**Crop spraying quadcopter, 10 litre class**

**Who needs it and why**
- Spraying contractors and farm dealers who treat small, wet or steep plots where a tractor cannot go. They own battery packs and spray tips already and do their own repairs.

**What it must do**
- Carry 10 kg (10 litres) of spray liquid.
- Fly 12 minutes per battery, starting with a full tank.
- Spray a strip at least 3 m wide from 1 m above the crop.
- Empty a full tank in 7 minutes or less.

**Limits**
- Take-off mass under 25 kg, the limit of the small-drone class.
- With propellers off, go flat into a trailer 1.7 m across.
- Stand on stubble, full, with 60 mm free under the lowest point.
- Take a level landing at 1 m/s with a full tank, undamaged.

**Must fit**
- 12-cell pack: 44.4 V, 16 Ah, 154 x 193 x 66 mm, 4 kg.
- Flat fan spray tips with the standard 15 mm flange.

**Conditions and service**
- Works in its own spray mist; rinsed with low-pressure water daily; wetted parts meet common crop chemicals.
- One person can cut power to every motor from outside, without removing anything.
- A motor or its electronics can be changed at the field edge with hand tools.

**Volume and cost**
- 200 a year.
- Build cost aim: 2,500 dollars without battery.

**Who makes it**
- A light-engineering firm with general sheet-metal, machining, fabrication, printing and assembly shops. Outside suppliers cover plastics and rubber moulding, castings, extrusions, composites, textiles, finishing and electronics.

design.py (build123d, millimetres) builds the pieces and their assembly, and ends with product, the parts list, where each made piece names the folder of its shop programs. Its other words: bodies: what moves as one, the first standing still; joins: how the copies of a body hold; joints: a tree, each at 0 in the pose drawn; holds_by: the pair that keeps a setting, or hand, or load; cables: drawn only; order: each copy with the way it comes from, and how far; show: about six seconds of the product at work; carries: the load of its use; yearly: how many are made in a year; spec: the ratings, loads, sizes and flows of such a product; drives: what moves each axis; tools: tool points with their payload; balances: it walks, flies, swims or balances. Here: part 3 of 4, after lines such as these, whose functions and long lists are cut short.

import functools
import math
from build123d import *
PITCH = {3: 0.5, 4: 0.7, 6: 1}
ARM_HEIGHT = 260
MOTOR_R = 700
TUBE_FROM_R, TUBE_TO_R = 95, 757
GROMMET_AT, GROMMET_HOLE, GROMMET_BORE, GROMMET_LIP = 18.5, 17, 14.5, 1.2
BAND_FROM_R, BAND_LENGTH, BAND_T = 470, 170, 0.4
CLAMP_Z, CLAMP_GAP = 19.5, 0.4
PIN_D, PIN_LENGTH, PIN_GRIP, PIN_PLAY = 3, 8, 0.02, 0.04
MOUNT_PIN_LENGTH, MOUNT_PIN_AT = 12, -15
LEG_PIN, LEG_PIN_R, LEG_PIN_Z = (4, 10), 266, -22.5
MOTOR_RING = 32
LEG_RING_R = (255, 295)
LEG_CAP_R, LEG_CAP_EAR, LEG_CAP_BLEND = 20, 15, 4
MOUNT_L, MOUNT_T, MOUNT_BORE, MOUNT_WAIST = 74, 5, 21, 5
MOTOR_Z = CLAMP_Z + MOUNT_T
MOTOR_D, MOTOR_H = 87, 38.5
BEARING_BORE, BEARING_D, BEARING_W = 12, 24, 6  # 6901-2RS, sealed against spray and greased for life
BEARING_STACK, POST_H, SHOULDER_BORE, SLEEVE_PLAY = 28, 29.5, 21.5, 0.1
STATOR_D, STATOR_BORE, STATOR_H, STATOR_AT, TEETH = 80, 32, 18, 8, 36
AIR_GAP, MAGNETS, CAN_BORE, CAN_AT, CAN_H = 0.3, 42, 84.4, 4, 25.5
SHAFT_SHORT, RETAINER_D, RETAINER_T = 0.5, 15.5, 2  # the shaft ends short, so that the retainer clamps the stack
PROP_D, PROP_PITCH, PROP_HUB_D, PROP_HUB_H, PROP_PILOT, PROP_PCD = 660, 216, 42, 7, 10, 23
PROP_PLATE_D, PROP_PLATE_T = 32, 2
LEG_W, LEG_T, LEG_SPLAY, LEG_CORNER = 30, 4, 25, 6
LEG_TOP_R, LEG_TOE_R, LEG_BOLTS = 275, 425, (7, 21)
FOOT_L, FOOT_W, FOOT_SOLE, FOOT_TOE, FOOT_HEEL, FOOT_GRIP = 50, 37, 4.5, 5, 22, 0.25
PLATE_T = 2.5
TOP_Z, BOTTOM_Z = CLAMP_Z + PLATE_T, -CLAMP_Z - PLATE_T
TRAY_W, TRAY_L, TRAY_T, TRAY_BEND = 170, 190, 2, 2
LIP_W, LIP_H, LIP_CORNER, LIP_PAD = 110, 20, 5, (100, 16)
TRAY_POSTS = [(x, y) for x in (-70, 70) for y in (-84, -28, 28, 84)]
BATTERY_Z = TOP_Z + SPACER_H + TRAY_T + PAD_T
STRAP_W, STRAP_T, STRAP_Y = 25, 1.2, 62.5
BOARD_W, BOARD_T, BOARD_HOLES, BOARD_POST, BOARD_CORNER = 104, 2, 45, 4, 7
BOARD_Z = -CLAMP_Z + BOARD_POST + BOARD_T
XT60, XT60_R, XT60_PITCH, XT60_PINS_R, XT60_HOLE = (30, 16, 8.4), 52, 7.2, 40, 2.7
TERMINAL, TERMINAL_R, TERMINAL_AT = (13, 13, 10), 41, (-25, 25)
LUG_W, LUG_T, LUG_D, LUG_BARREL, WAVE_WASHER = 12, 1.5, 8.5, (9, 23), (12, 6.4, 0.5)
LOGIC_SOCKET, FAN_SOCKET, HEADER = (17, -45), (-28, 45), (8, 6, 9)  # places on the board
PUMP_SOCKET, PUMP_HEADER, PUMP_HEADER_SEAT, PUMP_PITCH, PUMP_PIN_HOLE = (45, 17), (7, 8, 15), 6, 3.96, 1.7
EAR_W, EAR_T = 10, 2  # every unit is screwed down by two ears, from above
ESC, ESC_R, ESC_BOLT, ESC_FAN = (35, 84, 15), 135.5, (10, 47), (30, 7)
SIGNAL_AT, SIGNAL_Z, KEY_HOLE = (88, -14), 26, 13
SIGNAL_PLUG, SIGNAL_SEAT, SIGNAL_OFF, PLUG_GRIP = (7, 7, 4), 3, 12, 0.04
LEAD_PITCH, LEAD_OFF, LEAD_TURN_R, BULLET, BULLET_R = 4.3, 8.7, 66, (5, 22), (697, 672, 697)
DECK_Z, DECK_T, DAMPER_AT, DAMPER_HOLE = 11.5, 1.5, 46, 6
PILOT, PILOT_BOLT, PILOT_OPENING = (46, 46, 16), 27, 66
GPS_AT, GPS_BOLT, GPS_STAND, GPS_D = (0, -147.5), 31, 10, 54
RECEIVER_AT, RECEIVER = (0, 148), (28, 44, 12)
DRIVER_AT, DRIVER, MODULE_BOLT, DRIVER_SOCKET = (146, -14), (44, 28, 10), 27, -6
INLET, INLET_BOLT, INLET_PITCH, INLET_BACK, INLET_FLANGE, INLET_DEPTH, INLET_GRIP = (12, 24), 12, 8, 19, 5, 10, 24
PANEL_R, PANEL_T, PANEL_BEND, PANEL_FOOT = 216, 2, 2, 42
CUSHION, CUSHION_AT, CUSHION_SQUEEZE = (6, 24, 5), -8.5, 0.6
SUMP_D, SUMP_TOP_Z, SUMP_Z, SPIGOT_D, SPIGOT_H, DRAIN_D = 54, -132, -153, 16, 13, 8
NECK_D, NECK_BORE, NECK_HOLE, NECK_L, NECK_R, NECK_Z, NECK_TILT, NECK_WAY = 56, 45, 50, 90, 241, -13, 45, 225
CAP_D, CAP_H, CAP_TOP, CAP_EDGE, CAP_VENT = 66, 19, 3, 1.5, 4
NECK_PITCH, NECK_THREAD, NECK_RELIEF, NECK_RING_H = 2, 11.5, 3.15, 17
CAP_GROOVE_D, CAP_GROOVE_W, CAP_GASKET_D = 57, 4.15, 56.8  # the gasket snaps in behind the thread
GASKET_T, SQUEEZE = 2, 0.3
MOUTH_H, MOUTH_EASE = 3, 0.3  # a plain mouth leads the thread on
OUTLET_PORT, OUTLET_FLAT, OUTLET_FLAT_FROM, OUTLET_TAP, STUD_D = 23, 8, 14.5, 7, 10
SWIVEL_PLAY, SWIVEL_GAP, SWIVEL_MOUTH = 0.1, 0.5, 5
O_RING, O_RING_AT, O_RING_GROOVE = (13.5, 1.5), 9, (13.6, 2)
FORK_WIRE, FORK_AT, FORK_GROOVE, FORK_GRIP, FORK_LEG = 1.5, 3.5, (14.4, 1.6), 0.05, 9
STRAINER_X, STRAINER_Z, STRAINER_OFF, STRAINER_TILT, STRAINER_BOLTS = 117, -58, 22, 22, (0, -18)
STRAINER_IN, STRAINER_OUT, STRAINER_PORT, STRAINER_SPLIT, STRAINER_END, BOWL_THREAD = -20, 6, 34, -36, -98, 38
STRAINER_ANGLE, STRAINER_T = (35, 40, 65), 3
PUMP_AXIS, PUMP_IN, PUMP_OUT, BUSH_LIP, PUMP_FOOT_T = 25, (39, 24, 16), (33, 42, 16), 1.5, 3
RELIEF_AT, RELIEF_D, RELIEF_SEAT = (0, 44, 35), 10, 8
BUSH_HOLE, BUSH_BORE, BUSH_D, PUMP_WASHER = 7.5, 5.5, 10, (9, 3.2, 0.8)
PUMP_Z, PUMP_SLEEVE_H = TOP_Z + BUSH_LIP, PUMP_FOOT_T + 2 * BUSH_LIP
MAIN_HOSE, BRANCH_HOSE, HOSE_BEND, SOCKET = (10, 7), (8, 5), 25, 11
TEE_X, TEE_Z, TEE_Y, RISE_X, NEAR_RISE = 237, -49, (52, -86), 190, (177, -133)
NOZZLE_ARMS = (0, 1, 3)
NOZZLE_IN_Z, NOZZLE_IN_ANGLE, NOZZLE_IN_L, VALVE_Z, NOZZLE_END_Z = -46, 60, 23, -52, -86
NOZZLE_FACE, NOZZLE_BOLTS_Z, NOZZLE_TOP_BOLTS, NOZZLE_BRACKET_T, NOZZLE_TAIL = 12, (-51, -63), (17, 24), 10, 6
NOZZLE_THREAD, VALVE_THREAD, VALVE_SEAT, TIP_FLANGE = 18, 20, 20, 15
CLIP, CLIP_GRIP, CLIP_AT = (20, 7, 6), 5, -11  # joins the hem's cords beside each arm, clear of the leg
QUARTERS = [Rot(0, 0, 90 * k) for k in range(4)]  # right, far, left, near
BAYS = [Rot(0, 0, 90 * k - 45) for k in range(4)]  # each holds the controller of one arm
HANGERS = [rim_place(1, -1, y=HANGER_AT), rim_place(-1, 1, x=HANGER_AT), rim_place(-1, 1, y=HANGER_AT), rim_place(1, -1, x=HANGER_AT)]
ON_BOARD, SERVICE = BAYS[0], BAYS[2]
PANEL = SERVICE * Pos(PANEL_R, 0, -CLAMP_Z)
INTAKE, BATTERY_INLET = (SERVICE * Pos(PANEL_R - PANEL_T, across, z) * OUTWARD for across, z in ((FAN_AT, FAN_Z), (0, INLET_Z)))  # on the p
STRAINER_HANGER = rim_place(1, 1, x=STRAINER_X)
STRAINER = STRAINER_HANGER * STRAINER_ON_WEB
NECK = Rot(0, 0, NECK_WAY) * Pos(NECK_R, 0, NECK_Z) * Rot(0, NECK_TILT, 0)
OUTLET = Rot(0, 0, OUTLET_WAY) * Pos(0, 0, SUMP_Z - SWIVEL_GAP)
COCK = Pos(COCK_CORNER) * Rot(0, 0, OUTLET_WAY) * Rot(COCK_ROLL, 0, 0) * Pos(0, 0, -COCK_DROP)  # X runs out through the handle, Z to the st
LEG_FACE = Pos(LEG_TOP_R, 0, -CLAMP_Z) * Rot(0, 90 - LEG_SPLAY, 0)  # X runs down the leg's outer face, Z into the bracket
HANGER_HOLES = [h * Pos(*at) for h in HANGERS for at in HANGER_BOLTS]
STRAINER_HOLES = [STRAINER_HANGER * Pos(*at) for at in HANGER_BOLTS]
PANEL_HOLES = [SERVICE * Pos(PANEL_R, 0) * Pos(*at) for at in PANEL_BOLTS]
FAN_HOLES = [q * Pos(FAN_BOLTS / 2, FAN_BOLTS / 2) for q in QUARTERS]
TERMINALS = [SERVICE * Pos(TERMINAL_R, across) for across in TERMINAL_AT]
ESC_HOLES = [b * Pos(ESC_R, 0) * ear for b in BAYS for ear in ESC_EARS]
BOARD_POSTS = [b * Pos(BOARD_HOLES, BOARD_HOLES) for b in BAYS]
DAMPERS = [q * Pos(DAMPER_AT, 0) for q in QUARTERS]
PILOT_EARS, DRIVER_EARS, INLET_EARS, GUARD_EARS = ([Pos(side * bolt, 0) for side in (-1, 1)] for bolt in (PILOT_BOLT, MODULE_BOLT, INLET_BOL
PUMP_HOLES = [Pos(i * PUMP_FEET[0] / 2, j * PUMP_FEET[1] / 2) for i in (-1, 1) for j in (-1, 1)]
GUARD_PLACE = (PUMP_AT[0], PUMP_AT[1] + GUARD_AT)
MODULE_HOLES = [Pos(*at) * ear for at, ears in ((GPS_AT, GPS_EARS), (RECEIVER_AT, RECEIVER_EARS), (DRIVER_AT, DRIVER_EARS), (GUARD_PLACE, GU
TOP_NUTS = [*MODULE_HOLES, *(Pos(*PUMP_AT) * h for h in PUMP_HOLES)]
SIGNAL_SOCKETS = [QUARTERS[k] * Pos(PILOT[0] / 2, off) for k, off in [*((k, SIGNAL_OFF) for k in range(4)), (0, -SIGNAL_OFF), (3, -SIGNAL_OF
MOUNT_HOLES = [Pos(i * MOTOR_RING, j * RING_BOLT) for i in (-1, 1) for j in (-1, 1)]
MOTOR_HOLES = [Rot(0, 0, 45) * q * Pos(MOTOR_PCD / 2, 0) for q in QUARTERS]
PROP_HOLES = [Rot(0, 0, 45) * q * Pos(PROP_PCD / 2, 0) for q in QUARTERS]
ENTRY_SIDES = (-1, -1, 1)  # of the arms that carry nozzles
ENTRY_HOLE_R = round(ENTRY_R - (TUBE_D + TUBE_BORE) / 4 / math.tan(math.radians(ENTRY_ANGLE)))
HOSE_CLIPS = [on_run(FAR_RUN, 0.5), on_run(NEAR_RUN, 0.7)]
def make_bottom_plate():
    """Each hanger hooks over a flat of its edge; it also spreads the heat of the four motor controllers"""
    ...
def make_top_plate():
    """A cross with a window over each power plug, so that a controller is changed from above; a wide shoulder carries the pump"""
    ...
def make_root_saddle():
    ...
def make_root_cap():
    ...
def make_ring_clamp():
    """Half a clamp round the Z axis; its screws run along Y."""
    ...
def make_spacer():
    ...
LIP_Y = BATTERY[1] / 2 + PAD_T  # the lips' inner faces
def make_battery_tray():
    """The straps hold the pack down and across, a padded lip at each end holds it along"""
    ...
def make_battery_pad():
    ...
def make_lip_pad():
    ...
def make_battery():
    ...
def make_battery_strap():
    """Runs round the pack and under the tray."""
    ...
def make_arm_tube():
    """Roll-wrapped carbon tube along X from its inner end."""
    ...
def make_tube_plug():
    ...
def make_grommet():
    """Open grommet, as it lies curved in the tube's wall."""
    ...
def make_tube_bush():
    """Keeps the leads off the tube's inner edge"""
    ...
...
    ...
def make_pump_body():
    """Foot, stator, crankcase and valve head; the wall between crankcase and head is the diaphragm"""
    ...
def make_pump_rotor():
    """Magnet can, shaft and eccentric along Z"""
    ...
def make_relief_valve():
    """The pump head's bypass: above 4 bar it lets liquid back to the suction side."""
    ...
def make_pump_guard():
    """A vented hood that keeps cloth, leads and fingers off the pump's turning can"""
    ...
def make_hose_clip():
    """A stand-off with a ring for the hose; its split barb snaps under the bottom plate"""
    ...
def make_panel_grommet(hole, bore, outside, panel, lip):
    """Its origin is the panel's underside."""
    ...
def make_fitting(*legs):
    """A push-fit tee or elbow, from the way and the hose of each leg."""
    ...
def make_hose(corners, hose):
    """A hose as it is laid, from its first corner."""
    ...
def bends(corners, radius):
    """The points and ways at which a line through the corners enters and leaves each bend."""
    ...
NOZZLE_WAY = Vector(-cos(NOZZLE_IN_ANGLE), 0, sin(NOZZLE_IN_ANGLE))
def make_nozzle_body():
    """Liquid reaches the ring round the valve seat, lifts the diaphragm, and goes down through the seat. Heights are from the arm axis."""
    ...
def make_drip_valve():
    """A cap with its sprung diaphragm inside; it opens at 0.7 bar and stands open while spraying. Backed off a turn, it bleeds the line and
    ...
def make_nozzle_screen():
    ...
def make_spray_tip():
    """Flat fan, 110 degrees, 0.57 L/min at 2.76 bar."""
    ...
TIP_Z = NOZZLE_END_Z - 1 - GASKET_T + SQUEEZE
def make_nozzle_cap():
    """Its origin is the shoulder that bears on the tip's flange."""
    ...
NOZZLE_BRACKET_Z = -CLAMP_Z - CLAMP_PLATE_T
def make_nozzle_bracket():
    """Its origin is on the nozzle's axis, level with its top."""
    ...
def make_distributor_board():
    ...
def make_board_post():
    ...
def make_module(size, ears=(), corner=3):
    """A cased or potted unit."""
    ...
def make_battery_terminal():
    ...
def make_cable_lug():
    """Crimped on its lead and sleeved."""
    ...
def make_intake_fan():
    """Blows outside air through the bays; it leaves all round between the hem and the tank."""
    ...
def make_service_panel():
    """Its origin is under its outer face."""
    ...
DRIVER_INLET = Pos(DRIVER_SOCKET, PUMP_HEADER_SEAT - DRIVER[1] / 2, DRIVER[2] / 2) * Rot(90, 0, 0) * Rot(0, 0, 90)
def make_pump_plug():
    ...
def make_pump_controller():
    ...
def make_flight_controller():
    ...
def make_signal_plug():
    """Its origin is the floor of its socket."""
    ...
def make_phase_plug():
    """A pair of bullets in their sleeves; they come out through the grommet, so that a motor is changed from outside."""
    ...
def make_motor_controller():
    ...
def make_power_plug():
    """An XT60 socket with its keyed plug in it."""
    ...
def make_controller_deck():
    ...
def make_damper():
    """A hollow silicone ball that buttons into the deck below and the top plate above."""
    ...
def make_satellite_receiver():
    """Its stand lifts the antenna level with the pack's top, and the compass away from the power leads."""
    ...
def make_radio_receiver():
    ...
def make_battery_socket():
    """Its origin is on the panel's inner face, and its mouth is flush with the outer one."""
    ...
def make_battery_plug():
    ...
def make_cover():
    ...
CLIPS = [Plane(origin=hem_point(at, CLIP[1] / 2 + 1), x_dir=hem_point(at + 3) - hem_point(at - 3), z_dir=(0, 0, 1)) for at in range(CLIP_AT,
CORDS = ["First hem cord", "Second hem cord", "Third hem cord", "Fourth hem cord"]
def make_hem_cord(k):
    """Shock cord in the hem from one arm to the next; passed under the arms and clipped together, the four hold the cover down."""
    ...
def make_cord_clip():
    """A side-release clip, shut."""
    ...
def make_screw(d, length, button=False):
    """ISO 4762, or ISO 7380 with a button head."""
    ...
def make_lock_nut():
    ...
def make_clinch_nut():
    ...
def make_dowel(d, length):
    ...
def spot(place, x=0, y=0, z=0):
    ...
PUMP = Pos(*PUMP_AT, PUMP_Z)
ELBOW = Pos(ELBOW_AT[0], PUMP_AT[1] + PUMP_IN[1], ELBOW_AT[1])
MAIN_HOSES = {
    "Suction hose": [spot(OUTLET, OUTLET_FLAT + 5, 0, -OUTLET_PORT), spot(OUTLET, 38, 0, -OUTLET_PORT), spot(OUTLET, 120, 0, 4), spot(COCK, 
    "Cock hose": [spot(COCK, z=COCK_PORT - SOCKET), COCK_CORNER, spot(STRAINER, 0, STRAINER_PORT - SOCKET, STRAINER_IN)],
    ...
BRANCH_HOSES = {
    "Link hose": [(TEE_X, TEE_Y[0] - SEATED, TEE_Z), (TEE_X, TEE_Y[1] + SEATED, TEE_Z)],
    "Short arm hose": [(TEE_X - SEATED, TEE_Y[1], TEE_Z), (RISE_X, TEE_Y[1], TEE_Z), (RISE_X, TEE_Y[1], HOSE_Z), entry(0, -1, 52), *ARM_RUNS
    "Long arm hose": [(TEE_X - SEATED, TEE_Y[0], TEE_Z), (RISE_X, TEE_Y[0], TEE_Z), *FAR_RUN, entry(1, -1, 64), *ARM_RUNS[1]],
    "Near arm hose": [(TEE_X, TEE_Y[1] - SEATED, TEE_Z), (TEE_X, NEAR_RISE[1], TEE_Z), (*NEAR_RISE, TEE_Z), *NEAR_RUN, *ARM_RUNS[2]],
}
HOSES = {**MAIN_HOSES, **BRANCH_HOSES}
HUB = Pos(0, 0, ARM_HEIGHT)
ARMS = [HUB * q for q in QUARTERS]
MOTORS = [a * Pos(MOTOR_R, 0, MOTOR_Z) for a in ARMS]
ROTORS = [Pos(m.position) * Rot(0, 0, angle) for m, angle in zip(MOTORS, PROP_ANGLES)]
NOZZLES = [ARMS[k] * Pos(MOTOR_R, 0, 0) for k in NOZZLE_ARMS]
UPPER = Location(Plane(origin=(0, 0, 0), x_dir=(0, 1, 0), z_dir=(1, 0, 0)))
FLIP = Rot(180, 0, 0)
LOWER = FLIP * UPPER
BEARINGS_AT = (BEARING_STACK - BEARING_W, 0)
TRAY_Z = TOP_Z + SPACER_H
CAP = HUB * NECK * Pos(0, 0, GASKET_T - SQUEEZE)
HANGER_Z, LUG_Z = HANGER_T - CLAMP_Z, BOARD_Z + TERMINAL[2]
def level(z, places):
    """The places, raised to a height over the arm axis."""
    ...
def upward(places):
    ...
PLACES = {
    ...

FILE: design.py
    "Spacer": level(TOP_Z, TRAY_POSTS),
    "Spacer screw": upward(level(CLAMP_Z, TRAY_POSTS)),
    "Battery tray": level(TRAY_Z, [(0, 0)]),
    "Tray screw": level(TRAY_Z + TRAY_T, TRAY_POSTS),
    "Battery pad": level(TRAY_Z + TRAY_T, [(0, 0)]),
    "Lip pad": level(TRAY_Z + TRAY_T + LIP_H - LIP_PAD[1] / 2, [q * Pos(0, LIP_Y) * Rot(90, 0, 0) for q in QUARTERS[::2]]),
    "Battery": level(BATTERY_Z, [(0, 0)]),
    "Battery strap": level(TRAY_Z, [(0, -STRAP_Y), (0, STRAP_Y)]),
    "Arm tube": [a * Pos(TUBE_FROM_R, 0, 0) for a in ARMS],
    "Tube plug": [a * Pos(TUBE_TO_R, 0, 0) * Rot(0, 90, 0) for a in ARMS],
    "Grommet": [a * p for a in ARMS for p in (Pos(MOTOR_R + GROMMET_AT, 0, 0), Pos(MOTOR_R - GROMMET_AT, 0, 0) * FLIP)],
    "Hose grommet": [ARMS[k] * Pos(ENTRY_HOLE_R, 0, 0) * Rot(-90 * side, 0, 0) for k, side in zip(NOZZLE_ARMS, ENTRY_SIDES)],
    "Tube bush": [a * Pos(TUBE_FROM_R, 0, 0) * Rot(0, 90, 0) for a in ARMS],
    "Phase plug": [a * Pos(r, n * LEAD_PITCH, LEAD_OFF) for a in ARMS for n, r in zip((-1, 0, 1), BULLET_R)],
    "Marker sleeve": [ARMS[3] * Pos(BAND_FROM_R, 0, 0)],

    "Ring clamp": [a * p for a in ARMS for p in [*(Pos(MOTOR_R + side * MOTOR_RING, 0, 0) * half for half in (UPPER, LOWER) for side in (-1, 1)), *(Pos(r, 0, 0) * LOWER for r in LEG_RING_R)]],
    "Motor mount": [a * Pos(MOTOR_R, 0, CLAMP_Z) for a in ARMS],
    "Mount pin": [a * Pos(MOTOR_R + MOUNT_PIN_AT, 0, MOTOR_Z - MOUNT_PIN_LENGTH) for a in ARMS],
    "Lead bush": [a * Pos(MOTOR_R, 0, CLAMP_Z) for a in ARMS],
    "Clamp plate": [a * Pos(MOTOR_R, 0, NOZZLE_BRACKET_Z) for a in ARMS],
    "Mount screw": upward([a * Pos(MOTOR_R, 0, NOZZLE_BRACKET_Z) * h for a in ARMS for h in MOUNT_HOLES]),
    "Motor screw": upward([m * Pos(0, 0, -MOUNT_T) * h for m in MOTORS for h in MOTOR_HOLES]),
    "Motor base": MOTORS,
    "Bearing outer ring": [m * Pos(0, 0, z) for m in MOTORS for z in BEARINGS_AT],
    "Bearing inner ring": [m * Pos(0, 0, z) for m in MOTORS for z in BEARINGS_AT],
    "Bearing sleeve": [m * Pos(0, 0, BEARING_W) for m in MOTORS],
    "Stator core": [m * Pos(0, 0, STATOR_AT) for m in MOTORS],
    "Stator winding": [m * Pos(0, 0, STATOR_AT) for m in MOTORS],
    "Magnet ring": [r * Pos(0, 0, CAN_AT) for r in ROTORS],
    "Motor bell": [r * Pos(0, 0, BEARING_STACK) for r in ROTORS],
    "Motor shaft": ROTORS,
    "Shaft sleeve": [r * Pos(0, 0, BEARING_W) for r in ROTORS],
    "Shaft retainer": [r * Pos(0, 0, -RETAINER_T) for r in ROTORS],
    "Retainer screw": upward([r * Pos(0, 0, -RETAINER_T) for r in ROTORS]),
    "Propeller CCW": [r * Pos(0, 0, MOTOR_H) for r in ROTORS[0::2]],
    "Propeller CW": [r * Pos(0, 0, MOTOR_H) for r in ROTORS[1::2]],
    "Propeller plate": [r * Pos(0, 0, MOTOR_H + PROP_HUB_H) for r in ROTORS],
    "Propeller screw": [r * Pos(0, 0, MOTOR_H + PROP_HUB_H + PROP_PLATE_T) * h for r in ROTORS for h in PROP_HOLES],
    "Leg cap": [a * Pos(r, 0, 0) * UPPER for a in ARMS for r in LEG_RING_R],
    "Leg bracket": [a * Pos(BRACKET_R, 0, -CLAMP_Z) for a in ARMS],
    "Leg pin": [a * Pos(LEG_PIN_R, 0, LEG_PIN_Z) for a in ARMS],
    "Leg clamp screw": [a * Pos(BRACKET_R, 0, LEG_CAP_EAR) * h for a in ARMS for h in BRACKET_HOLES],
    "Leg": [a * Pos(LEG_KNEE_R, 0, LEG_SOLE_Z) for a in ARMS],
    "Leg screw": upward([a * LEG_FACE * Pos(s, 0, -LEG_T) for a in ARMS for s in LEG_BOLTS]),
    "Foot": [a * Pos(LEG_TOE_R + FOOT_TOE - FOOT_L, 0, -ARM_HEIGHT) for a in ARMS],
    "Tank": [HUB],
    "Neck ring": [HUB * NECK],
    "Drain spigot": level(SUMP_Z, [(0, 0)]),
    "Filler cap": [CAP],
    "Cap gasket": [CAP * Pos(0, 0, -GASKET_T)],
    "Vent valve": [CAP],
    "Outlet fitting": [HUB * OUTLET],
    "Outlet O-ring": level(SUMP_Z - O_RING_AT, [(0, 0)]),
    "Fork clip": [HUB * OUTLET * Pos(0, 0, SWIVEL_GAP - FORK_AT)],
    "Hose stud": [HUB * OUTLET * Pos(OUTLET_FLAT, 0, -OUTLET_PORT) * Rot(0, 90, 0)],
    "Tank hanger": level(HANGER_Z, HANGERS),
    "Tank cushion": [h * Pos(CUSHION_AT, 0, z) for h in level(BOTTOM_Z, HANGERS) for z in (-CUSHION[2], PLATE_T - HANGER_INSIDE)],
    "Clinch nut": upward(level(BOTTOM_Z, HANGER_HOLES + PANEL_HOLES)),
    "Hanger screw": level(HANGER_Z, HANGER_HOLES),
    "Cock body": [HUB * COCK],
    "Cock plug": [HUB * COCK],
    "Angle screw": level(-CLAMP_Z, STRAINER_HOLES),
    "Strainer bracket": level(BOTTOM_Z, [STRAINER_HANGER * ANGLE_ON_RIM]),
    "Strainer screw": [HUB * STRAINER * Pos(-STRAINER_OFF - STRAINER_T, 0, h) * Rot(0, -90, 0) for h in STRAINER_BOLTS],
    "Strainer head": [HUB * STRAINER],
    "Strainer screen": [HUB * STRAINER],
    "Strainer bowl": [HUB * STRAINER],
    "Hose tie": [HUB * STRAINER * Pos(0, 4.5 - STRAINER_PORT, STRAINER_OUT)],
    "Pump body": [HUB * PUMP],
    "Pump rotor": [HUB * PUMP * Pos(0, 0, PUMP_AXIS) * Rot(-90, 0, 0)],
    "Relief valve": [HUB * PUMP * Pos(*RELIEF_AT) * Rot(-90, 0, 0)],
    "Pump guard": level(TOP_Z, [GUARD_PLACE]),
    "Pump bush": [HUB * PUMP * h for h in PUMP_HOLES],
    "Pump sleeve": [HUB * PUMP * h * Pos(0, 0, -BUSH_LIP) for h in PUMP_HOLES],
    "Pump washer": [HUB * PUMP * h * Pos(0, 0, PUMP_FOOT_T + BUSH_LIP) for h in PUMP_HOLES],
    "Pump screw": [HUB * PUMP * h * Pos(0, 0, PUMP_FOOT_T + BUSH_LIP + PUMP_WASHER[2]) for h in PUMP_HOLES],
    "Hose elbow": [HUB * ELBOW],
    "Reducing tee": level(TEE_Z, [(TEE_X, TEE_Y[0])]),
    "Branch tee": level(TEE_Z, [(TEE_X, TEE_Y[1])]),
    "Hose clip": level(-CLAMP_Z, HOSE_CLIPS),
    **{name: [HUB * Pos(corners[0])] for name, corners in HOSES.items()},
    "Nozzle body": NOZZLES,
    "Drip valve": [n * Pos(0, -VALVE_SEAT, VALVE_Z) * Rot(90, 0, 0) for n in NOZZLES],
    "Nozzle screen": [n * Pos(0, 0, NOZZLE_END_Z) for n in NOZZLES],
    "Nozzle gasket": [n * Pos(0, 0, TIP_Z) for n in NOZZLES],
    "Spray tip": [n * Pos(0, 0, TIP_Z) * Rot(0, 0, 90 * (k == 0)) for n, k in zip(NOZZLES, NOZZLE_ARMS)],
    "Nozzle cap": [n * Pos(0, 0, TIP_Z - 2.5) for n in NOZZLES],
    "Nozzle bracket": [n * Pos(0, 0, NOZZLE_BRACKET_Z) for n in NOZZLES],
    "Nozzle screw": [n * Pos(NOZZLE_FACE + NOZZLE_TAIL, 0, z) * Rot(0, 90, 0) for n in NOZZLES for z in NOZZLE_BOLTS_Z],
    "Nozzle bracket screw": [n * Pos(x, 0, -CLAMP_Z) for n in NOZZLES for x in NOZZLE_TOP_BOLTS],
    "Distributor board": level(BOARD_Z - BOARD_T, [ON_BOARD]),
    "Board post": level(-CLAMP_Z, BOARD_POSTS),
    "Board screw": upward(level(BOTTOM_Z, BOARD_POSTS)),
    "Board nut": level(BOARD_Z, BOARD_POSTS),
    "Power plug": level(BOARD_Z, [b * Pos(XT60_R, 0) for b in BAYS]),
    "Battery terminal": level(BOARD_Z, TERMINALS),
    "Cable lug": level(LUG_Z, TERMINALS),
    "Terminal washer": level(LUG_Z + LUG_T, TERMINALS),
    "Terminal screw": level(LUG_Z + LUG_T + WAVE_WASHER[2], TERMINALS),
    "Supply plug": level(BOARD_Z, [ON_BOARD * Pos(*at) for at in (LOGIC_SOCKET, FAN_SOCKET)]),
    "Pump plug": [*level(BOARD_Z, [ON_BOARD * Pos(*PUMP_SOCKET)]), *level(TOP_Z, [Pos(*DRIVER_AT) * DRIVER_INLET])],
    "Motor controller": level(-CLAMP_Z, [b * Pos(ESC_R, 0) for b in BAYS]),
    "Controller screw": level(EAR_T - CLAMP_Z, ESC_HOLES),
    "Controller nut": upward(level(BOTTOM_Z, ESC_HOLES)),
    "Controller deck": level(DECK_Z, [(0, 0)]),
    "Damper": level(DECK_Z, DAMPERS),
    "Flight controller": level(DECK_Z + DECK_T, [(0, 0)]),
    "Deck screw": level(DECK_Z + DECK_T + EAR_T, PILOT_EARS),
    "Deck nut": upward(level(DECK_Z, PILOT_EARS)),
    "Signal plug": level(SIGNAL_Z, [socket * Pos(-SIGNAL_SEAT, 0) for socket in SIGNAL_SOCKETS]),
    "Satellite receiver": level(TOP_Z, [GPS_AT]),
    "Radio receiver": level(TOP_Z, [RECEIVER_AT]),
    "Pump controller": level(TOP_Z, [DRIVER_AT]),
    "Service panel": [HUB * PANEL],
    "Intake fan": [HUB * INTAKE],
    "Battery socket": [HUB * BATTERY_INLET],
    "Panel screw": [*(HUB * unit * hole * Pos(0, 0, PANEL_T) for unit, holes in ((INTAKE, FAN_HOLES), (BATTERY_INLET, INLET_EARS)) for hole in holes), *level(PANEL_T - CLAMP_Z, PANEL_HOLES)],
    "Battery plug": [HUB * BATTERY_INLET * Pos(0, 0, PANEL_T)],
    "Module screw": level(TOP_Z + EAR_T, MODULE_HOLES),
    "Module nut": upward(level(CLAMP_Z, TOP_NUTS)),
    "Cover": [HUB],
    **{name: [HUB] for name in CORDS},
    "Cord clip": [HUB * clip.location for clip in CLIPS],
}


def copies(name, piece):
    return [place * piece for place in PLACES[name]]


if __name__ == "__main__":
    assembly = Compound(children=[
        *copies("Bottom plate", make_bottom_plate()),  # Bottom plate
        *copies("Top plate", make_top_plate()),  # Top plate
        *copies("Root saddle", make_root_saddle()),  # Root saddle
        *copies("Root cap", make_root_cap()),  # Root cap
        *copies("Locking pin", make_dowel(PIN_D, PIN_LENGTH)),  # Locking pin
        *copies("Saddle screw", make_screw(4, 8, button=True)),  # Saddle screw
        *copies("Root screw", make_screw(4, 30)),  # Root screw
        *copies("Cap screw", make_screw(4, 30, button=True)),  # Cap screw
        *copies("Spacer", make_spacer()),  # Spacer
        *copies("Spacer screw", make_screw(3, 8, button=True)),  # Spacer screw
        *copies("Battery tray", make_battery_tray()),  # Battery tray
        *copies("Tray screw", make_screw(3, 6, button=True)),  # Tray screw
        *copies("Battery pad", make_battery_pad()),  # Battery pad
        *copies("Lip pad", make_lip_pad()),  # Lip pad
        *copies("Battery", make_battery()),  # Battery
        *copies("Battery strap", make_battery_strap()),  # Battery strap
        *copies("Arm tube", make_arm_tube()),  # Arm tube
        *copies("Tube plug", make_tube_plug()),  # Tube plug
        *copies("Grommet", make_grommet()),  # Grommet
        *copies("Hose grommet", make_grommet()),  # Hose grommet
        *copies("Tube bush", make_tube_bush()),  # Tube bush
        *copies("Phase plug", make_phase_plug()),  # Phase plug
        *copies("Marker sleeve", make_marker_sleeve()),  # Marker sleeve
        *copies("Ring clamp", make_ring_clamp()),  # Ring clamp
        *copies("Motor mount", make_motor_mount()),  # Motor mount
        *copies("Mount pin", make_dowel(PIN_D, MOUNT_PIN_LENGTH)),  # Mount pin
        *copies("Lead bush", make_lead_bush()),  # Lead bush
        *copies("Clamp plate", make_clamp_plate()),  # Clamp plate
        *copies("Mount screw", make_screw(3, 50)),  # Mount screw
        *copies("Motor screw", make_screw(4, 12)),  # Motor screw
        *copies("Motor base", make_motor_base()),  # Motor base
        *copies("Bearing outer ring", make_ring(BEARING_D, 16.4, BEARING_W)),  # Bearing outer ring
        *copies("Bearing inner ring", make_ring(15.8, BEARING_BORE, BEARING_W)),  # Bearing inner ring
        *copies("Bearing sleeve", make_bearing_sleeve()),  # Bearing sleeve
        *copies("Stator core", make_stator_core()),  # Stator core
        *copies("Stator winding", make_stator_winding()),  # Stator winding
        *copies("Magnet ring", make_magnet_ring()),  # Magnet ring
        *copies("Motor bell", make_motor_bell()),  # Motor bell
        *copies("Motor shaft", make_motor_shaft()),  # Motor shaft
        *copies("Shaft sleeve", make_shaft_sleeve()),  # Shaft sleeve
        *copies("Shaft retainer", make_shaft_retainer()),  # Shaft retainer
        *copies("Retainer screw", make_screw(4, 8, button=True)),  # Retainer screw
        *copies("Propeller CCW", make_propeller_ccw()),  # Propeller CCW
        *copies("Propeller CW", make_propeller_cw()),  # Propeller CW
        *copies("Propeller plate", make_propeller_plate()),  # Propeller plate
        *copies("Propeller screw", make_screw(3, 16, button=True)),  # Propeller screw
        *copies("Leg cap", make_leg_cap()),  # Leg cap
        *copies("Leg bracket", make_leg_bracket()),  # Leg bracket
        *copies("Leg pin", make_dowel(*LEG_PIN)),  # Leg pin
        *copies("Leg clamp screw", make_screw(3, 40)),  # Leg clamp screw
        *copies("Leg", make_leg()),  # Leg
        *copies("Leg screw", make_screw(4, 12)),  # Leg screw
        *copies("Foot", make_foot()),  # Foot
        *copies("Tank", make_tank()),  # Tank
        *copies("Neck ring", make_neck_ring()),  # Neck ring
        *copies("Drain spigot", make_drain_spigot()),  # Drain spigot
        *copies("Filler cap", make_filler_cap()),  # Filler cap
        *copies("Cap gasket", make_cap_gasket()),  # Cap gasket
        *copies("Vent valve", make_vent_valve()),  # Vent valve
        *copies("Outlet fitting", make_outlet_fitting()),  # Outlet fitting
        *copies("Outlet O-ring", make_outlet_o_ring()),  # Outlet O-ring
        *copies("Fork clip", make_fork_clip()),  # Fork clip
        *copies("Hose stud", make_hose_stud()),  # Hose stud
        *copies("Tank hanger", make_tank_hanger()),  # Tank hanger
        *copies("Tank cushion", make_tank_cushion()),  # Tank cushion
        *copies("Clinch nut", make_clinch_nut()),  # Clinch nut
        *copies("Hanger screw", make_screw(3, 8, button=True)),  # Hanger screw
        *copies("Cock body", make_cock_body()),  # Cock body
        *copies("Cock plug", make_cock_plug()),  # Cock plug
        *copies("Strainer bracket", make_strainer_bracket()),  # Strainer bracket
        *copies("Angle screw", make_screw(3, 6, button=True)),  # Angle screw
        *copies("Strainer screw", make_screw(4, 10, button=True)),  # Strainer screw
        *copies("Strainer head", make_strainer_head()),  # Strainer head
        *copies("Strainer screen", make_strainer_screen()),  # Strainer screen
        *copies("Strainer bowl", make_strainer_bowl()),  # Strainer bowl
        *copies("Hose tie", make_hose_tie()),  # Hose tie
        *copies("Pump body", make_pump_body()),  # Pump body
        *copies("Pump rotor", make_pump_rotor()),  # Pump rotor
        *copies("Relief valve", make_relief_valve()),  # Relief valve
        *copies("Pump guard", make_pump_guard()),  # Pump guard
        *copies("Pump bush", make_panel_grommet(BUSH_HOLE, BUSH_BORE, BUSH_D, PUMP_FOOT_T, BUSH_LIP + SQUEEZE)),  # Pump bush
        *copies("Pump sleeve", make_ring(BUSH_BORE, 3.2, PUMP_SLEEVE_H)),  # Pump sleeve
        *copies("Pump washer", make_ring(*PUMP_WASHER)),  # Pump washer
        *copies("Pump screw", make_screw(3, 12, button=True)),  # Pump screw
        *copies("Hose elbow", make_fitting(((0, 1, 0), MAIN_HOSE), ((-1, 0, 0), MAIN_HOSE))),  # Hose elbow
        *copies("Reducing tee", make_fitting(((0, 1, 0), MAIN_HOSE), ((0, -1, 0), BRANCH_HOSE), ((-1, 0, 0), BRANCH_HOSE))),  # Reducing tee
        *copies("Branch tee", make_fitting(((-1, 0, 0), BRANCH_HOSE), ((0, 1, 0), BRANCH_HOSE), ((0, -1, 0), BRANCH_HOSE))),  # Branch tee
        *copies("Suction hose", make_hose(HOSES["Suction hose"], MAIN_HOSE)),  # Suction hose
        *copies("Cock hose", make_hose(HOSES["Cock hose"], MAIN_HOSE)),  # Cock hose
        *copies("Strainer hose", make_hose(HOSES["Strainer hose"], MAIN_HOSE)),  # Strainer hose
        *copies("Riser hose", make_hose(HOSES["Riser hose"], MAIN_HOSE)),  # Riser hose
        *copies("Feed hose", make_hose(HOSES["Feed hose"], MAIN_HOSE)),  # Feed hose
        *copies("Link hose", make_hose(HOSES["Link hose"], BRANCH_HOSE)),  # Link hose
        *copies("Short arm hose", make_hose(HOSES["Short arm hose"], BRANCH_HOSE)),  # Short arm hose
        *copies("Long arm hose", make_hose(HOSES["Long arm hose"], BRANCH_HOSE)),  # Long arm hose
        *copies("Near arm hose", make_hose(HOSES["Near arm hose"], BRANCH_HOSE)),  # Near arm hose
        *copies("Hose clip", make_hose_clip()),  # Hose clip
        *copies("Nozzle body", make_nozzle_body()),  # Nozzle body
        *copies("Drip valve", make_drip_valve()),  # Drip valve
        *copies("Nozzle screen", make_nozzle_screen()),  # Nozzle screen
        *copies("Nozzle gasket", make_ring(TIP_FLANGE, 7, GASKET_T)),  # Nozzle gasket
        *copies("Spray tip", make_spray_tip()),  # Spray tip
        *copies("Nozzle cap", make_nozzle_cap()),  # Nozzle cap
        *copies("Nozzle bracket", make_nozzle_bracket()),  # Nozzle bracket
        *copies("Nozzle screw", make_screw(3, 12)),  # Nozzle screw
        *copies("Nozzle bracket screw", make_screw(3, 8, button=True)),  # Nozzle bracket screw
        *copies("Distributor board", make_distributor_board()),  # Distributor board
        *copies("Board post", make_board_post()),  # Board post
        *copies("Board screw", make_screw(3, 14, button=True)),  # Board screw
        *copies("Board nut", make_lock_nut()),  # Board nut
        *copies("Power plug", make_power_plug()),  # Power plug
        *copies("Battery terminal", make_battery_terminal()),  # Battery terminal
        *copies("Cable lug", make_cable_lug()),  # Cable lug
        *copies("Terminal washer", make_ring(*WAVE_WASHER)),  # Terminal washer
        *copies("Terminal screw", make_screw(6, 10, button=True)),  # Terminal screw
        *copies("Supply plug", make_module(HEADER, corner=0.8)),  # Supply plug
        *copies("Pump plug", make_pump_plug()),  # Pump plug
        *copies("Motor controller", make_motor_controller()),  # Motor controller
        *copies("Controller screw", make_screw(3, 6, button=True)),  # Controller screw
        *copies("Controller nut", make_clinch_nut()),  # Controller nut
        *copies("Controller deck", make_controller_deck()),  # Controller deck
        *copies("Damper", make_damper()),  # Damper
        *copies("Flight controller", make_flight_controller()),  # Flight controller
        *copies("Deck screw", make_screw(3, 6, button=True)),  # Deck screw
        *copies("Deck nut", make_clinch_nut()),  # Deck nut
        *copies("Signal plug", make_signal_plug()),  # Signal plug
        *copies("Satellite receiver", make_satellite_receiver()),  # Satellite receiver
        *copies("Radio receiver", make_radio_receiver()),  # Radio receiver
        *copies("Pump controller", make_pump_controller()),  # Pump controller
        *copies("Service panel", make_service_panel()),  # Service panel
        *copies("Intake fan", make_intake_fan()),  # Intake fan
        *copies("Panel screw", make_screw(3, 6, button=True)),  # Panel screw
        *copies("Battery socket", make_battery_socket()),  # Battery socket
        *copies("Battery plug", make_battery_plug()),  # Battery plug
        *copies("Module screw", make_screw(3, 6, button=True)),  # Module screw
        *copies("Module nut", make_clinch_nut()),  # Module nut
        *copies("Cover", make_cover()),  # Cover
        *copies("First hem cord", make_hem_cord(0)),  # First hem cord
        *copies("Second hem cord", make_hem_cord(1)),  # Second hem cord
        *copies("Third hem cord", make_hem_cord(2)),  # Third hem cord
        *copies("Fourth hem cord", make_hem_cord(3)),  # Fourth hem cord
        *copies("Cord clip", make_cord_clip()),  # Cord clip
    ])


# ---------------------------------------------------------------- the product

def every(*names):
    return [f"{name}-{n + 1}" for name in names for n in range(len(PLACES[name]))]


def of(name, k, sets=4):
    """The copies of a piece that belong to one arm, hanger or nozzle."""
    each = len(PLACES[name]) // sets
    return every(name)[k * each:(k + 1) * each]


def way(place, x=0, y=0, z=0):
    return [round(v, 6) for v in spot(place, x, y, z) - place.position]


def put(names, source=None, travel=60):
    return {"put": names, **({"from": source, "travel": travel} if source else {})}


def laid_in(*names):
    return [{"put": [name], "in_place": "threaded"} for name in every(*names)]


def made(name, material, finish):
    return {name: {"folder": name.lower().replace(" ", "_"), "material": material, "finish": finish}}


def bought(name, finish, material, grams, **more):
    return {"bought": name, "finish": finish, "material": material, "grams": grams, **more}


def thread(male, d, pitch, start, end):
    return {"male": male, "d": d, "pitch": pitch, "from": list(start), "to": list(end)}


def lead(place, corners, d, finish):
    """A cable through the corners, bent at three diameters."""
    return {"d": d, "finish": finish, "through": [["frame", list(spot(place, *point)), way(place, *heading)] for point, heading in bends(corners, 3.05 * d)]}


UP, DOWN = [0, 0, 1], [0, 0, -1]
SIDES = ["right", "far", "left", "near"]
PROPELLERS = ["Propeller CCW-1", "Propeller CW-1", "Propeller CCW-2", "Propeller CW-2"]
ARM_HOSES = ["Short arm hose-1", "Long arm hose-1", "Near arm hose-1"]
ALUMINIUM, SHEET, BLACK, WINE = "aluminium 6061-T6", "aluminium 5052-H32", "#1d1e22 anodised", "#43202a anodised"
CARBON, BLACK_PLASTIC, BLACK_RUBBER, HOSE_WHITE, TANK_WHITE = "#202227 plastic", "#17181b plastic", "black rubber", "#ece9e0 plastic", "#dcd9c8 plastic"
MOTOR_KIT = "frameless outrunner motor 8018, 36N42P, 135 rpm/V, 44.4 V 1600 W, varnished"
PUMP_UNIT = "brushless motor 24 V 35 W with diaphragm pump head and bypass relief valve set to 4 bar, 3.5 L/min, 10 mm ports"
COCK_UNIT = "three-way cock, L port, FKM seals, 10 mm push-fit ports"
STRAINER_UNIT = "in-line suction strainer, 50 mesh, 10 mm push-fit ports, M4 brass inserts"
STANDARD = {
    "ISO7380 M3x6": ["Tray screw", "Angle screw", "Controller screw", "Deck screw", "Module screw", "Panel screw"], "ISO7380 M3x8": ["Spacer screw", "Nozzle bracket screw", "Hanger screw"],
    "ISO7380 M3x12": ["Pump screw"], "ISO7380 M3x14": ["Board screw"], "ISO7380 M3x16": ["Propeller screw"], "ISO7380 M4x8": ["Saddle screw", "Retainer screw"],
    "ISO7380 M4x10": ["Strainer screw"], "ISO7380 M4x30": ["Cap screw"], "ISO7380 M6x10": ["Terminal screw"], "DIN137 M6": ["Terminal washer"],
    "ISO4762 M3x12": ["Nozzle screw"], "ISO4762 M3x40": ["Leg clamp screw"], "ISO4762 M3x50": ["Mount screw"], "ISO4762 M4x12": ["Motor screw", "Leg screw"], "ISO4762 M4x30": ["Root screw"],
    "ISO10511 M3": ["Board nut"], "CLINCH M3": ["Clinch nut", "Controller nut", "Deck nut", "Module nut"],
    "ISO2338 3x8": ["Locking pin"], "ISO2338 3x12": ["Mount pin"], "ISO2338 4x10": ["Leg pin"], "BEARING 6901-2RS": ["Bearing outer ring", "Bearing inner ring"],
}

PIECES = {
    **made("Bottom plate", ALUMINIUM, BLACK), **made("Top plate", ALUMINIUM, BLACK), **made("Battery tray", SHEET, BLACK), **made("Controller deck", SHEET, BLACK),
    **made("Root saddle", ALUMINIUM, WINE), **made("Root cap", ALUMINIUM, WINE), **made("Ring clamp", ALUMINIUM, WINE), **made("Leg cap", ALUMINIUM, WINE),
    **made("Spacer", ALUMINIUM, BLACK), **made("Motor mount", ALUMINIUM, BLACK), **made("Clamp plate", ALUMINIUM, BLACK), **made("Nozzle bracket", ALUMINIUM, BLACK),
    **made("Motor base", ALUMINIUM, BLACK), **made("Motor bell", ALUMINIUM, BLACK), **made("Bearing sleeve", ALUMINIUM, "aluminium"), **made("Propeller plate", SHEET, BLACK),
    **made("Motor shaft", "stainless steel 303", "stainless steel"), **made("Shaft retainer", "stainless steel 303", "stainless steel"), **made("Shaft sleeve", ALUMINIUM, "aluminium"),
    **made("Leg bracket", ALUMINIUM, BLACK), **made("Leg", "aluminium 7075-T6", BLACK), **made("Foot", "rubber EPDM", "#c23a2c rubber"), **made("Tube plug", "ABS", BLACK_PLASTIC),
    **made("Tank hanger", SHEET, "aluminium"), **made("Strainer bracket", ALUMINIUM, BLACK), **made("Battery pad", "foam", BLACK_RUBBER),
    **made("Tank cushion", "rubber EPDM", BLACK_RUBBER), **made("Cap gasket", "rubber FKM", BLACK_RUBBER),
    **made("Service panel", SHEET, BLACK), **made("Pump guard", "PA12", BLACK_PLASTIC), **made("Lip pad", "foam", BLACK_RUBBER),

    **made("Tank", "HDPE", TANK_WHITE), **made("Neck ring", "HDPE", TANK_WHITE), **made("Drain spigot", "HDPE", TANK_WHITE),
    **made("Filler cap", "PP", "#d9cc45 plastic"), **made("Outlet fitting", "acetal (POM)", BLACK_PLASTIC),
    **made("Distributor board", "FR4", "green"), **made("Cover", "fabric", "#c42c43 fabric"),
    **{name: {"bought": size, "finish": "stainless steel"} for size, names in STANDARD.items() for name in names},
    "Arm tube": bought("roll-wrapped carbon fibre tube 30 x 27, cut, drilled and reamed", CARBON, "carbon fibre", 137),
    "Propeller CCW": bought("carbon propeller 26 x 8.5, anticlockwise", CARBON, "carbon fibre", 75),
    "Propeller CW": bought("carbon propeller 26 x 8.5, clockwise", CARBON, "carbon fibre", 75),
    "Stator core": bought(MOTOR_KIT, "steel", "electrical steel", 215),
    "Stator winding": bought(MOTOR_KIT, "copper", "copper", 110),
    "Magnet ring": bought(MOTOR_KIT, BLACK, "steel", 125),
    **{name: bought("open rubber grommet for a 17 mm hole", BLACK_RUBBER, "rubber EPDM", 0.6) for name in ("Grommet", "Hose grommet")},
    "Tube bush": bought("rubber edge bush for a 27 mm bore", BLACK_RUBBER, "rubber EPDM", 1),
    "Phase plug": bought("sleeved 3.5 mm bullet connector pair, 60 A", BLACK_PLASTIC, "brass", 1.5),
    "Signal plug": bought("keyed signal plug, 1.25 mm pitch", "white plastic", "PA6", 0.2),
    "Lead bush": bought("oval sleeve grommet 15 x 7", BLACK_RUBBER, "silicone", 0.4),
    "Marker sleeve": bought("heat-shrink sleeve 35 mm, yellow", "#e3dc58 plastic", "LDPE", 6),
    "Battery": bought("lithium polymer battery 12S 44.4 V 16 Ah 15C, with 200 A fuse, protection board and thermistor", "#2b3440 plastic", "lithium polymer", 4000),
    "Battery strap": bought("hook-and-loop battery strap 25 x 600", "#151515 fabric", "fabric", 12, flexible=True),
    "Hose tie": bought("hook-and-loop tie 9 x 130", "#151515 fabric", "fabric", 1, flexible=True),
    **{name: bought("shock cord 3 mm", "#8f1f30 fabric", "rubber", 2.3, flexible=True) for name in CORDS},
    "Cord clip": bought("side-release clip for 3 mm cord", BLACK_PLASTIC, "acetal (POM)", 1),
    "Vent valve": bought("duckbill vent valve for a 4 mm hole", "#d9cc45 rubber", "silicone", 0.2),
    "Outlet O-ring": {"bought": "ORING 13.5x1.5", "finish": BLACK_RUBBER, "material": "rubber FKM"},
    "Fork clip": bought("fork clip of 1.5 mm spring wire for a 16 mm spigot, legs toed in", "stainless steel", "stainless steel 316", 0.9, flexible=True),
    "Cock body": bought(COCK_UNIT, HOSE_WHITE, "PP", 16),
    "Cock plug": bought(COCK_UNIT, HOSE_WHITE, "acetal (POM)", 8),
    "Hose stud": bought("push-fit stud M10 x 1 for 10 mm hose, with sealing ring", HOSE_WHITE, "acetal (POM)", 4, threads=[thread(True, STUD_D, 1, (0, 0, 0), (0, 0, -5))]),
    "Strainer head": bought(STRAINER_UNIT, BLACK_PLASTIC, "PP", 45, threads=[thread(True, BOWL_THREAD, 2, (0, 0, STRAINER_SPLIT), (0, 0, STRAINER_SPLIT - 10)),
                                                                           *(thread(False, 4, PITCH[4], (-STRAINER_OFF, 0, h), (8 - STRAINER_OFF, 0, h)) for h in STRAINER_BOLTS)]),
    "Strainer bowl": bought(STRAINER_UNIT, BLACK_PLASTIC, "PP", 27, threads=[thread(False, BOWL_THREAD, 2, (0, 0, STRAINER_SPLIT), (0, 0, STRAINER_SPLIT - 12))]),
    "Strainer screen": bought(STRAINER_UNIT, "stainless steel", "stainless steel 316", 7),
    "Pump body": bought(PUMP_UNIT, BLACK_PLASTIC, "PP", 226, threads=[thread(False, RELIEF_D, 1, RELIEF_AT, Vector(RELIEF_AT) - (0, RELIEF_SEAT, 0))]),
    "Relief valve": bought(PUMP_UNIT, BLACK_PLASTIC, "PP", 4, threads=[thread(True, RELIEF_D, 1, (0, 0, 0), (0, 0, -RELIEF_SEAT))]),
    "Pump rotor": bought(PUMP_UNIT, "steel", "stainless steel 304", 70),
    "Pump bush": bought("anti-vibration grommet M3", BLACK_RUBBER, "rubber EPDM", 0.3),
    "Pump sleeve": bought("spacer sleeve 5.5 x 3.2 x 6", "stainless steel", "stainless steel 304", 0.7),
    "Pump washer": bought("large washer M3, 9 x 0.8", "stainless steel", "stainless steel 304", 0.3),
    "Hose elbow": bought("push-fit elbow 10 mm", "#27479a plastic", "acetal (POM)", 9),
    "Reducing tee": bought("push-fit reducing tee 10-8-8 mm", "#27479a plastic", "acetal (POM)", 11),
    "Branch tee": bought("push-fit tee 8 mm", "#27479a plastic", "acetal (POM)", 10),
    "Hose clip": bought("push-in stand-off clip for 8 mm hose", BLACK_PLASTIC, "PA6", 0.7),
    **{name: {"bought": "polyurethane hose 10 x 7", "finish": HOSE_WHITE, "material": "TPU", "flexible": True} for name in MAIN_HOSES},
    **{name: {"bought": "polyurethane hose 8 x 5", "finish": HOSE_WHITE, "material": "TPU", "flexible": True} for name in BRANCH_HOSES},
    "Nozzle body": bought("sprayer nozzle body, 8 mm push-fit inlet", BLACK_PLASTIC, "PP", 17, threads=[
        thread(True, NOZZLE_THREAD, 1.5, (0, 0, NOZZLE_END_Z + 10), (0, 0, NOZZLE_END_Z)), thread(True, VALVE_THREAD, 1.5, (0, -12, VALVE_Z), (0, -VALVE_SEAT, VALVE_Z)),
        *(thread(False, 3, PITCH[3], (NOZZLE_FACE, 0, z), (NOZZLE_FACE - 6.5, 0, z)) for z in NOZZLE_BOLTS_Z)]),
    "Drip valve": bought("diaphragm anti-drip check valve, opens at 0.7 bar", BLACK_PLASTIC, "PP", 8, threads=[thread(False, VALVE_THREAD, 1.5, (0, 0, -7), (0, 0, 0))]),
    "Nozzle screen": bought("nozzle screen 50 mesh", "stainless steel", "stainless steel 316", 1),
    "Nozzle gasket": bought("nozzle gasket 15 x 7 x 2", BLACK_RUBBER, "rubber FKM", 0.5),
    "Spray tip": bought("flat fan spray tip 110-015", "#2c7a68 plastic", "acetal (POM)", 2),
    "Nozzle cap": bought("winged nozzle cap M18 x 1.5", "#2c7a68 plastic", "PP", 8, threads=[thread(False, NOZZLE_THREAD, 1.5, (0, 0, 15), (0, 0, 4.6))]),
    "Board post": bought("nylon spacer 6 x 3.4 x 4", "white plastic", "PA6", 0.1),
    "Power plug": bought("XT60 keyed power connector pair, 60 A", "#e6b422 plastic", "PA6", 8),
    "Battery terminal": bought("25-pin power element 13 x 13, M6, 250 A", "brass", "brass", 13, threads=[thread(False, 6, PITCH[6], (0, 0, TERMINAL[2]), (0, 0, 0))]),
    "Cable lug": bought("tinned tubular cable lug M6 for 8 AWG, sleeved", "copper", "copper", 5),
    "Supply plug": bought("keyed wire-to-board connector pair, 2 A", "white plastic", "PA6", 0.6),
    "Pump plug": bought("keyed and latched wire-to-board connector pair, 3.96 mm pitch, 10 A", "white plastic", "PA6", 1.2),
    "Motor controller": bought("potted sensorless brushless motor controller 80 A, 12S, with its own 30 mm fan", BLACK, "aluminium", 103),
    "Intake fan": bought("sealed axial fan 50 x 28, 24 V 7 W, 45 m3/h, M3 inserts", BLACK_PLASTIC, "PBT-GF30", 60,
                         threads=[thread(False, 3, PITCH[3], spot(hole), spot(hole, z=-8)) for hole in FAN_HOLES]),
    "Flight controller": bought("flight controller 5 V 2 W with gyroscopes, accelerometers and barometer", "#d9772b plastic", "ABS", 45),
    "Damper": bought("silicone damping ball for 6 mm holes", "#3a6fc4 rubber", "silicone", 0.7),
    "Satellite receiver": bought("satellite receiver and compass on a stand, 5 V", "white plastic", "ABS", 46),
    "Radio receiver": bought("2.4 GHz radio receiver 5 V, with failsafe", BLACK_PLASTIC, "ABS", 16),
    "Pump controller": bought("potted brushless pump controller 24 V 5 A", BLACK, "aluminium", 22),
    "Battery socket": bought("anti-spark keyed panel socket 150 A, 200 A peak, M3 inserts", "#e6b422 plastic", "PA6", 18,
                             threads=[thread(False, 3, PITCH[3], spot(ear), spot(ear, z=-INLET_FLANGE)) for ear in INLET_EARS]),
    "Battery plug": bought("anti-spark keyed battery plug 150 A, 200 A peak", "#e6b422 plastic", "PA6", 16),
}
PIECES["Neck ring"]["threads"] = [thread(True, NECK_D, NECK_PITCH, (0, 0, 0), (0, 0, -NECK_THREAD))]
PIECES["Filler cap"]["threads"] = [thread(False, NECK_D, NECK_PITCH, (0, 0, CAP_TOP - CAP_H + MOUTH_H), (0, 0, -CAP_GROOVE_W))]


def rotor(k):
    names = ("Motor bell", "Magnet ring", "Motor shaft", "Bearing inner ring", "Shaft sleeve", "Shaft retainer", "Retainer screw", "Propeller plate", "Propeller screw")
    return [copy for name in names for copy in of(name, k)] + [PROPELLERS[k]]


def arm_joins(k):
    """The split clamps need no entry: their screws draw them tight on the tube."""
    one, tube = lambda name: of(name, k)[0], of("Arm tube", k)[0]
    return [
        [one("Locking pin"), one("Root saddle"), "press"], [one("Mount pin"), one("Motor mount"), "press"], [one("Leg pin"), one("Leg bracket"), "press"],
        [one("Tube plug"), tube, "glue"], *([grommet, tube, "snap"] for grommet in of("Grommet", k)),
        *([ring, one("Motor base"), "glue"] for ring in of("Bearing outer ring", k)), *([ring, one("Motor shaft"), "press"] for ring in of("Bearing inner ring", k)),
        [one("Stator core"), one("Motor base"), "glue"], [one("Magnet ring"), one("Motor bell"), "glue"], [one("Motor shaft"), one("Motor bell"), "press"],
        [one("Foot"), one("Leg"), "snap"], [one("Tube bush"), tube, "press"], *([cushion, seat, "glue"] for cushion, seat in zip(of("Tank cushion", k), ("Bottom plate-1", one("Tank hanger")))),
        [one("Damper"), "Top plate-1", "snap"], [one("Damper"), "Controller deck-1", "snap"],
        [one("Pump bush"), "Pump body-1", "snap"], [one("Lead bush"), one("Motor mount"), "press"],
        [one("Retainer screw"), one("Motor shaft"), "glue"], *([screw, one("Motor bell"), "glue"] for screw in of("Propeller screw", k)),  # thread locker
        [f"{CORDS[k]}-1", "Cover-1", "sew"], *([f"{CORDS[n]}-1", one("Cord clip"), "crimp"] for n in (k - 1, k)),
    ]


LIQUID_LINE = ["Hose stud-1", "Suction hose-1", "Cock body-1", "Cock hose-1", "Strainer head-1", "Strainer hose-1", "Hose elbow-1", "Riser hose-1", "Pump body-1",
               "Feed hose-1", "Reducing tee-1", "Link hose-1", "Branch tee-1"]
ON_THE_BOARD = [*every("Power plug", "Battery terminal", "Supply plug"), "Pump plug-1"]
# The screws that don't turn with a rotor get thread locker too, but for those in plastic; it isn't listed
JOINS = [
    *(join for k in range(4) for join in arm_joins(k)),
    *([a, b, "press"] for a, b in zip(LIQUID_LINE, LIQUID_LINE[1:])),
    *([hose, end, "press"] for hose, tee, nozzle in zip(ARM_HOSES, ["Branch tee-1", "Reducing tee-1", "Branch tee-1"], every("Nozzle body")) for end in (tee, nozzle)),
    *([grommet, of("Arm tube", k)[0], "snap"] for grommet, k in zip(every("Hose grommet"), NOZZLE_ARMS)), *([clip, "Bottom plate-1", "snap"] for clip in every("Hose clip")),
    *([nut, plate, "press"] for name, plate in (("Controller nut", "Bottom plate-1"), ("Clinch nut", "Bottom plate-1"), ("Module nut", "Top plate-1"), ("Deck nut", "Controller deck-1"))
      for nut in every(name)),
    *([plug, "Flight controller-1", "press"] for plug in every("Signal plug")), ["Pump plug-2", "Pump controller-1", "press"],  # they also latch
    *([part, "Distributor board-1", "solder"] for part in ON_THE_BOARD),
    *([strap, "Battery-1", "tie"] for strap in every("Battery strap")),
    *([pad, "Battery tray-1", "glue"] for pad in every("Battery pad", "Lip pad")), ["Battery plug-1", "Battery socket-1", "press"],
    ["Marker sleeve-1", "Arm tube-4", "press"],  # it is slid on loose and shrunk
    ["Neck ring-1", "Tank-1", "weld"], ["Drain spigot-1", "Tank-1", "weld"], ["Vent valve-1", "Filler cap-1", "snap"], ["Hose tie-1", "Strainer head-1", "tie"],
    ["Cap gasket-1", "Filler cap-1", "snap"], ["Fork clip-1", "Drain spigot-1", "clamp"],
    *(["Cover-1", strap, "rests"] for strap in every("Battery strap")),  # its clipped hem also draws it down
]


def nozzle_steps(k):
    """A nozzle on its bracket and clamp plate."""
    n = NOZZLE_ARMS.index(k)
    part, outward = lambda name: of(name, n, len(NOZZLE_ARMS)), way(ARMS[k], x=1)
    return [put(part("Nozzle body")), put(part("Drip valve"), way(ARMS[k], y=-1), 30), *(put(part(name), DOWN, 40) for name in ("Nozzle screen", "Nozzle gasket", "Spray tip", "Nozzle cap")),
            put(part("Nozzle bracket"), outward, 30), put(part("Nozzle screw"), outward, 30), put(of("Clamp plate", k), UP, 20), put(part("Nozzle bracket screw"), UP, 20)]


def tube_steps(k):
    """The bare tube is laid on its pin and clamped at once, by its cap's own screws."""
    part, inward = lambda name: of(name, k), way(ARMS[k], x=-1)
    entries = [put([grommet], way(ARMS[k], y=side), 15) for grommet, arm, side in zip(every("Hose grommet"), NOZZLE_ARMS, ENTRY_SIDES) if arm == k]
    return [
        {"group": f"{SIDES[k]} tube", "steps": [
            put(part("Arm tube")), *([put(["Marker sleeve-1"], way(ARMS[k], x=1), 300)] if k == 3 else []),
            put(part("Tube bush"), inward, 20), put(part("Grommet")[:1], UP, 15), put(part("Grommet")[1:], DOWN, 15), *entries,
            # The bullets' sockets come through the tube on their leads, and are mated outside the grommet
            *(put([part("Phase plug")[n]], inward, MOTOR_R - TUBE_FROM_R + BULLET[1]) for n in (0, 2, 1))]},
        put([f"@{SIDES[k]} tube"], UP, 80), put(part("Root cap"), UP), put(part("Cap screw"), UP),
    ]


def arm_steps(k):
    """Motor, leg and nozzle are built aside and clamped to the tube. The hose is drawn out of its grommet, pushed into the nozzle in the open, and drawn back with it."""
    part, side, rings = lambda name: of(name, k), SIDES[k], of("Ring clamp", k)
    outward, across = way(ARMS[k], x=1), way(ARMS[k] * LEG_FACE, z=-1)
    bearing = lambda n: put([part("Bearing outer ring")[n], part("Bearing inner ring")[n]], DOWN, 40)
    return [
        {"group": f"{side} bell", "steps": [put(part("Motor bell")), put(part("Motor shaft"), UP), put(part("Magnet ring"), DOWN)]},
        {"group": f"{side} motor", "steps": [
            put(part("Motor base")), bearing(0), *(put(part(name), DOWN, 40) for name in ("Bearing sleeve", "Shaft sleeve")), bearing(1),
            put(part("Stator core") + part("Stator winding"), UP, 40), put([f"@{side} bell"], UP),
            *(put(part(name), DOWN, 20) for name in ("Shaft retainer", "Retainer screw", "Motor mount", "Motor screw", "Mount pin", "Lead bush"))]},
        {"group": f"{side} leg", "steps": [put(part("Leg bracket")), put(part("Leg pin"), UP, 15), put(part("Leg"), across, 40), put(part("Leg screw"), across, 40), put(part("Foot"), outward)]},
        *([{"group": f"{side} nozzle", "steps": nozzle_steps(k)}] if k in NOZZLE_ARMS else []),
        put(rings[:2] + part("Leg cap"), UP, 40), put(rings[2:], DOWN, 40), put([f"@{side} motor"], UP, 30),
        put([f"@{side} nozzle"], way(ARMS[k], *-NOZZLE_WAY), 40) if k in NOZZLE_ARMS else put(part("Clamp plate"), DOWN, 30), put(part("Mount screw"), DOWN, 55),
        put([f"@{side} leg"], DOWN, 30), put(part("Leg clamp screw"), UP, 50), put(part("Tube plug"), outward, 20),
    ]


def hanger_steps(k):
    return [{"group": f"{SIDES[k]} hanger", "steps": [put(of("Tank hanger", k)), put(of("Tank cushion", k)[1:], way(HANGERS[k], x=-1), 30)]},
            put([f"@{SIDES[k]} hanger"], way(HANGERS[k], x=1), 50), put(of("Hanger screw", k), UP)]


NECK_OUT, STRAINER_DOWN, PANEL_OUT = way(NECK, z=1), way(STRAINER, z=-1), way(SERVICE, x=1)
ORDER = [
    put(["Bottom plate-1"]), put(every("Controller nut", "Clinch nut") + every("Tank cushion")[::2], DOWN), put(every("Hose clip"), UP),
    put(every("Root saddle"), UP), put(every("Saddle screw"), DOWN), put(every("Locking pin"), UP),
    {"group": "distributor", "steps": [put(["Distributor board-1"]), put(ON_THE_BOARD, UP, 20)]},
    put(every("Board screw"), DOWN), put(every("Board post"), UP), put(["@distributor"], UP), put(every("Board nut"), UP),
    put(every("Motor controller"), UP), put(every("Controller screw"), UP),
    # The socket comes with its leads and their lugs, which are bolted down while the frame is open.
    {"group": "service panel", "steps": [put(["Service panel-1"]), put(["Intake fan-1", "Battery socket-1"], way(SERVICE, x=-1), 50), put(every("Panel screw")[:-2], PANEL_OUT, 20)]},
    put(["@service panel"], UP), put(every("Panel screw")[-2:], UP), *(put(every(name), UP, 30) for name in ("Cable lug", "Terminal washer", "Terminal screw")),
    {"group": "filler cap", "steps": [put(["Filler cap-1"]), put(["Vent valve-1"], NECK_OUT, 20), put(["Cap gasket-1"], way(NECK, z=-1), 30)]},
    {"group": "tank", "steps": [
        put(["Tank-1"]), put(["Neck ring-1"], NECK_OUT, 30), put(["Drain spigot-1"], DOWN), put(["@filler cap"], NECK_OUT, 30),
        put(["Outlet O-ring-1"], DOWN), put(["Outlet fitting-1"], DOWN), put(["Fork clip-1", "Hose stud-1"], way(OUTLET, x=1), 30)]},
    put(["@tank"], DOWN, 260), *(step for k in range(4) for step in hanger_steps(k)),
    {"group": "strainer", "steps": [
        put(["Strainer bracket-1"]), put(["Strainer head-1"], way(STRAINER, x=1), 30), put(every("Strainer screw"), way(STRAINER, x=-1), 30),
        put(["Strainer screen-1"], STRAINER_DOWN, 100), put(["Strainer bowl-1"], STRAINER_DOWN, 70)]},
    put(["@strainer"], way(STRAINER, x=1)), put(every("Angle screw"), UP),
    *(step for k in range(4) for step in tube_steps(k)),
    {"group": "splitter", "steps": [put(["Branch tee-1"]), put(["Link hose-1"], [0, 1, 0], 20), put(["Reducing tee-1"], [0, 1, 0], 20)]},
    # Each arm's hose is threaded while both ends of the tube are open and nothing is clamped to it.
    put(["@splitter"], [1, 0, 0]), *laid_in("Short arm hose", "Long arm hose", "Near arm hose"),
    *(step for k in range(4) for step in arm_steps(k)),
    {"group": "controller deck", "steps": [put(["Controller deck-1"]), put(every("Deck nut"), DOWN), put(every("Damper"), UP)]},
    {"group": "top deck", "steps": [put(["Top plate-1"]), put(every("Module nut"), DOWN), put(["@controller deck"], DOWN), put(every("Spacer"), UP), put(every("Spacer screw"), DOWN)]},
    # The 5 V, 24 V and signal leads wait in the top plate's windows, and are plugged in from above.
    put(["@top deck"], UP), put(every("Root screw"), UP),
    {"group": "pump", "steps": [put(["Pump body-1", "Pump rotor-1", "Relief valve-1"]), put(every("Pump bush"), DOWN, 15), put(every("Pump sleeve"), UP, 15)]},
    put(["@pump"], UP), put(every("Pump washer"), UP), put(every("Pump screw"), UP),
    put(every("Flight controller", "Satellite receiver", "Radio receiver", "Pump controller", "Pump guard"), UP), put(every("Deck screw", "Module screw"), UP),
    *(put([plug], way(socket, x=1), 10) for plug, socket in zip(every("Signal plug"), SIGNAL_SOCKETS)), put(["Pump plug-2"], [0, -1, 0], 10),
    *laid_in("Feed hose", "Riser hose"), put(["Hose elbow-1"], [1, 0, 0], 30), *laid_in("Strainer hose", "Cock hose"),
    put(["Cock body-1", "Cock plug-1"], way(COCK, z=-1), 20), *laid_in("Suction hose"), {"put": ["Hose tie-1"], "in_place": "wound"},
    put(["Battery tray-1"], UP), put(every("Tray screw"), UP), put(["Battery pad-1"], UP), put(every("Lip pad"), UP), put(["Battery-1"], UP, 100),
    *({"put": [strap], "in_place": "wound"} for strap in every("Battery strap")),
    put(PROPELLERS, UP), put(every("Propeller plate"), UP), put(every("Propeller screw"), UP),
    # The cords are sewn in and get their clips on the bench; on the craft the four clips are only shut
    put(["Cover-1"], UP, 150), *laid_in(CORDS[0]), put(["Cord clip-1"], list(-CLIPS[0].x_dir), CLIP_GRIP + 1),
    *(step for k in (1, 2, 3) for step in (put(of("Cord clip", k), list(CLIPS[k].x_dir), CLIP_GRIP + 1), *laid_in(CORDS[k]))),
    put(["Battery plug-1"], PANEL_OUT, 40),  # last of all, from outside
]

# Cable ways
ESC_FACE, PLUG_END, MODULE_LEAD_Z = ESC_R - ESC[0] / 2, PILOT[0] / 2 - SIGNAL_SEAT + SIGNAL_PLUG[0], 28.5
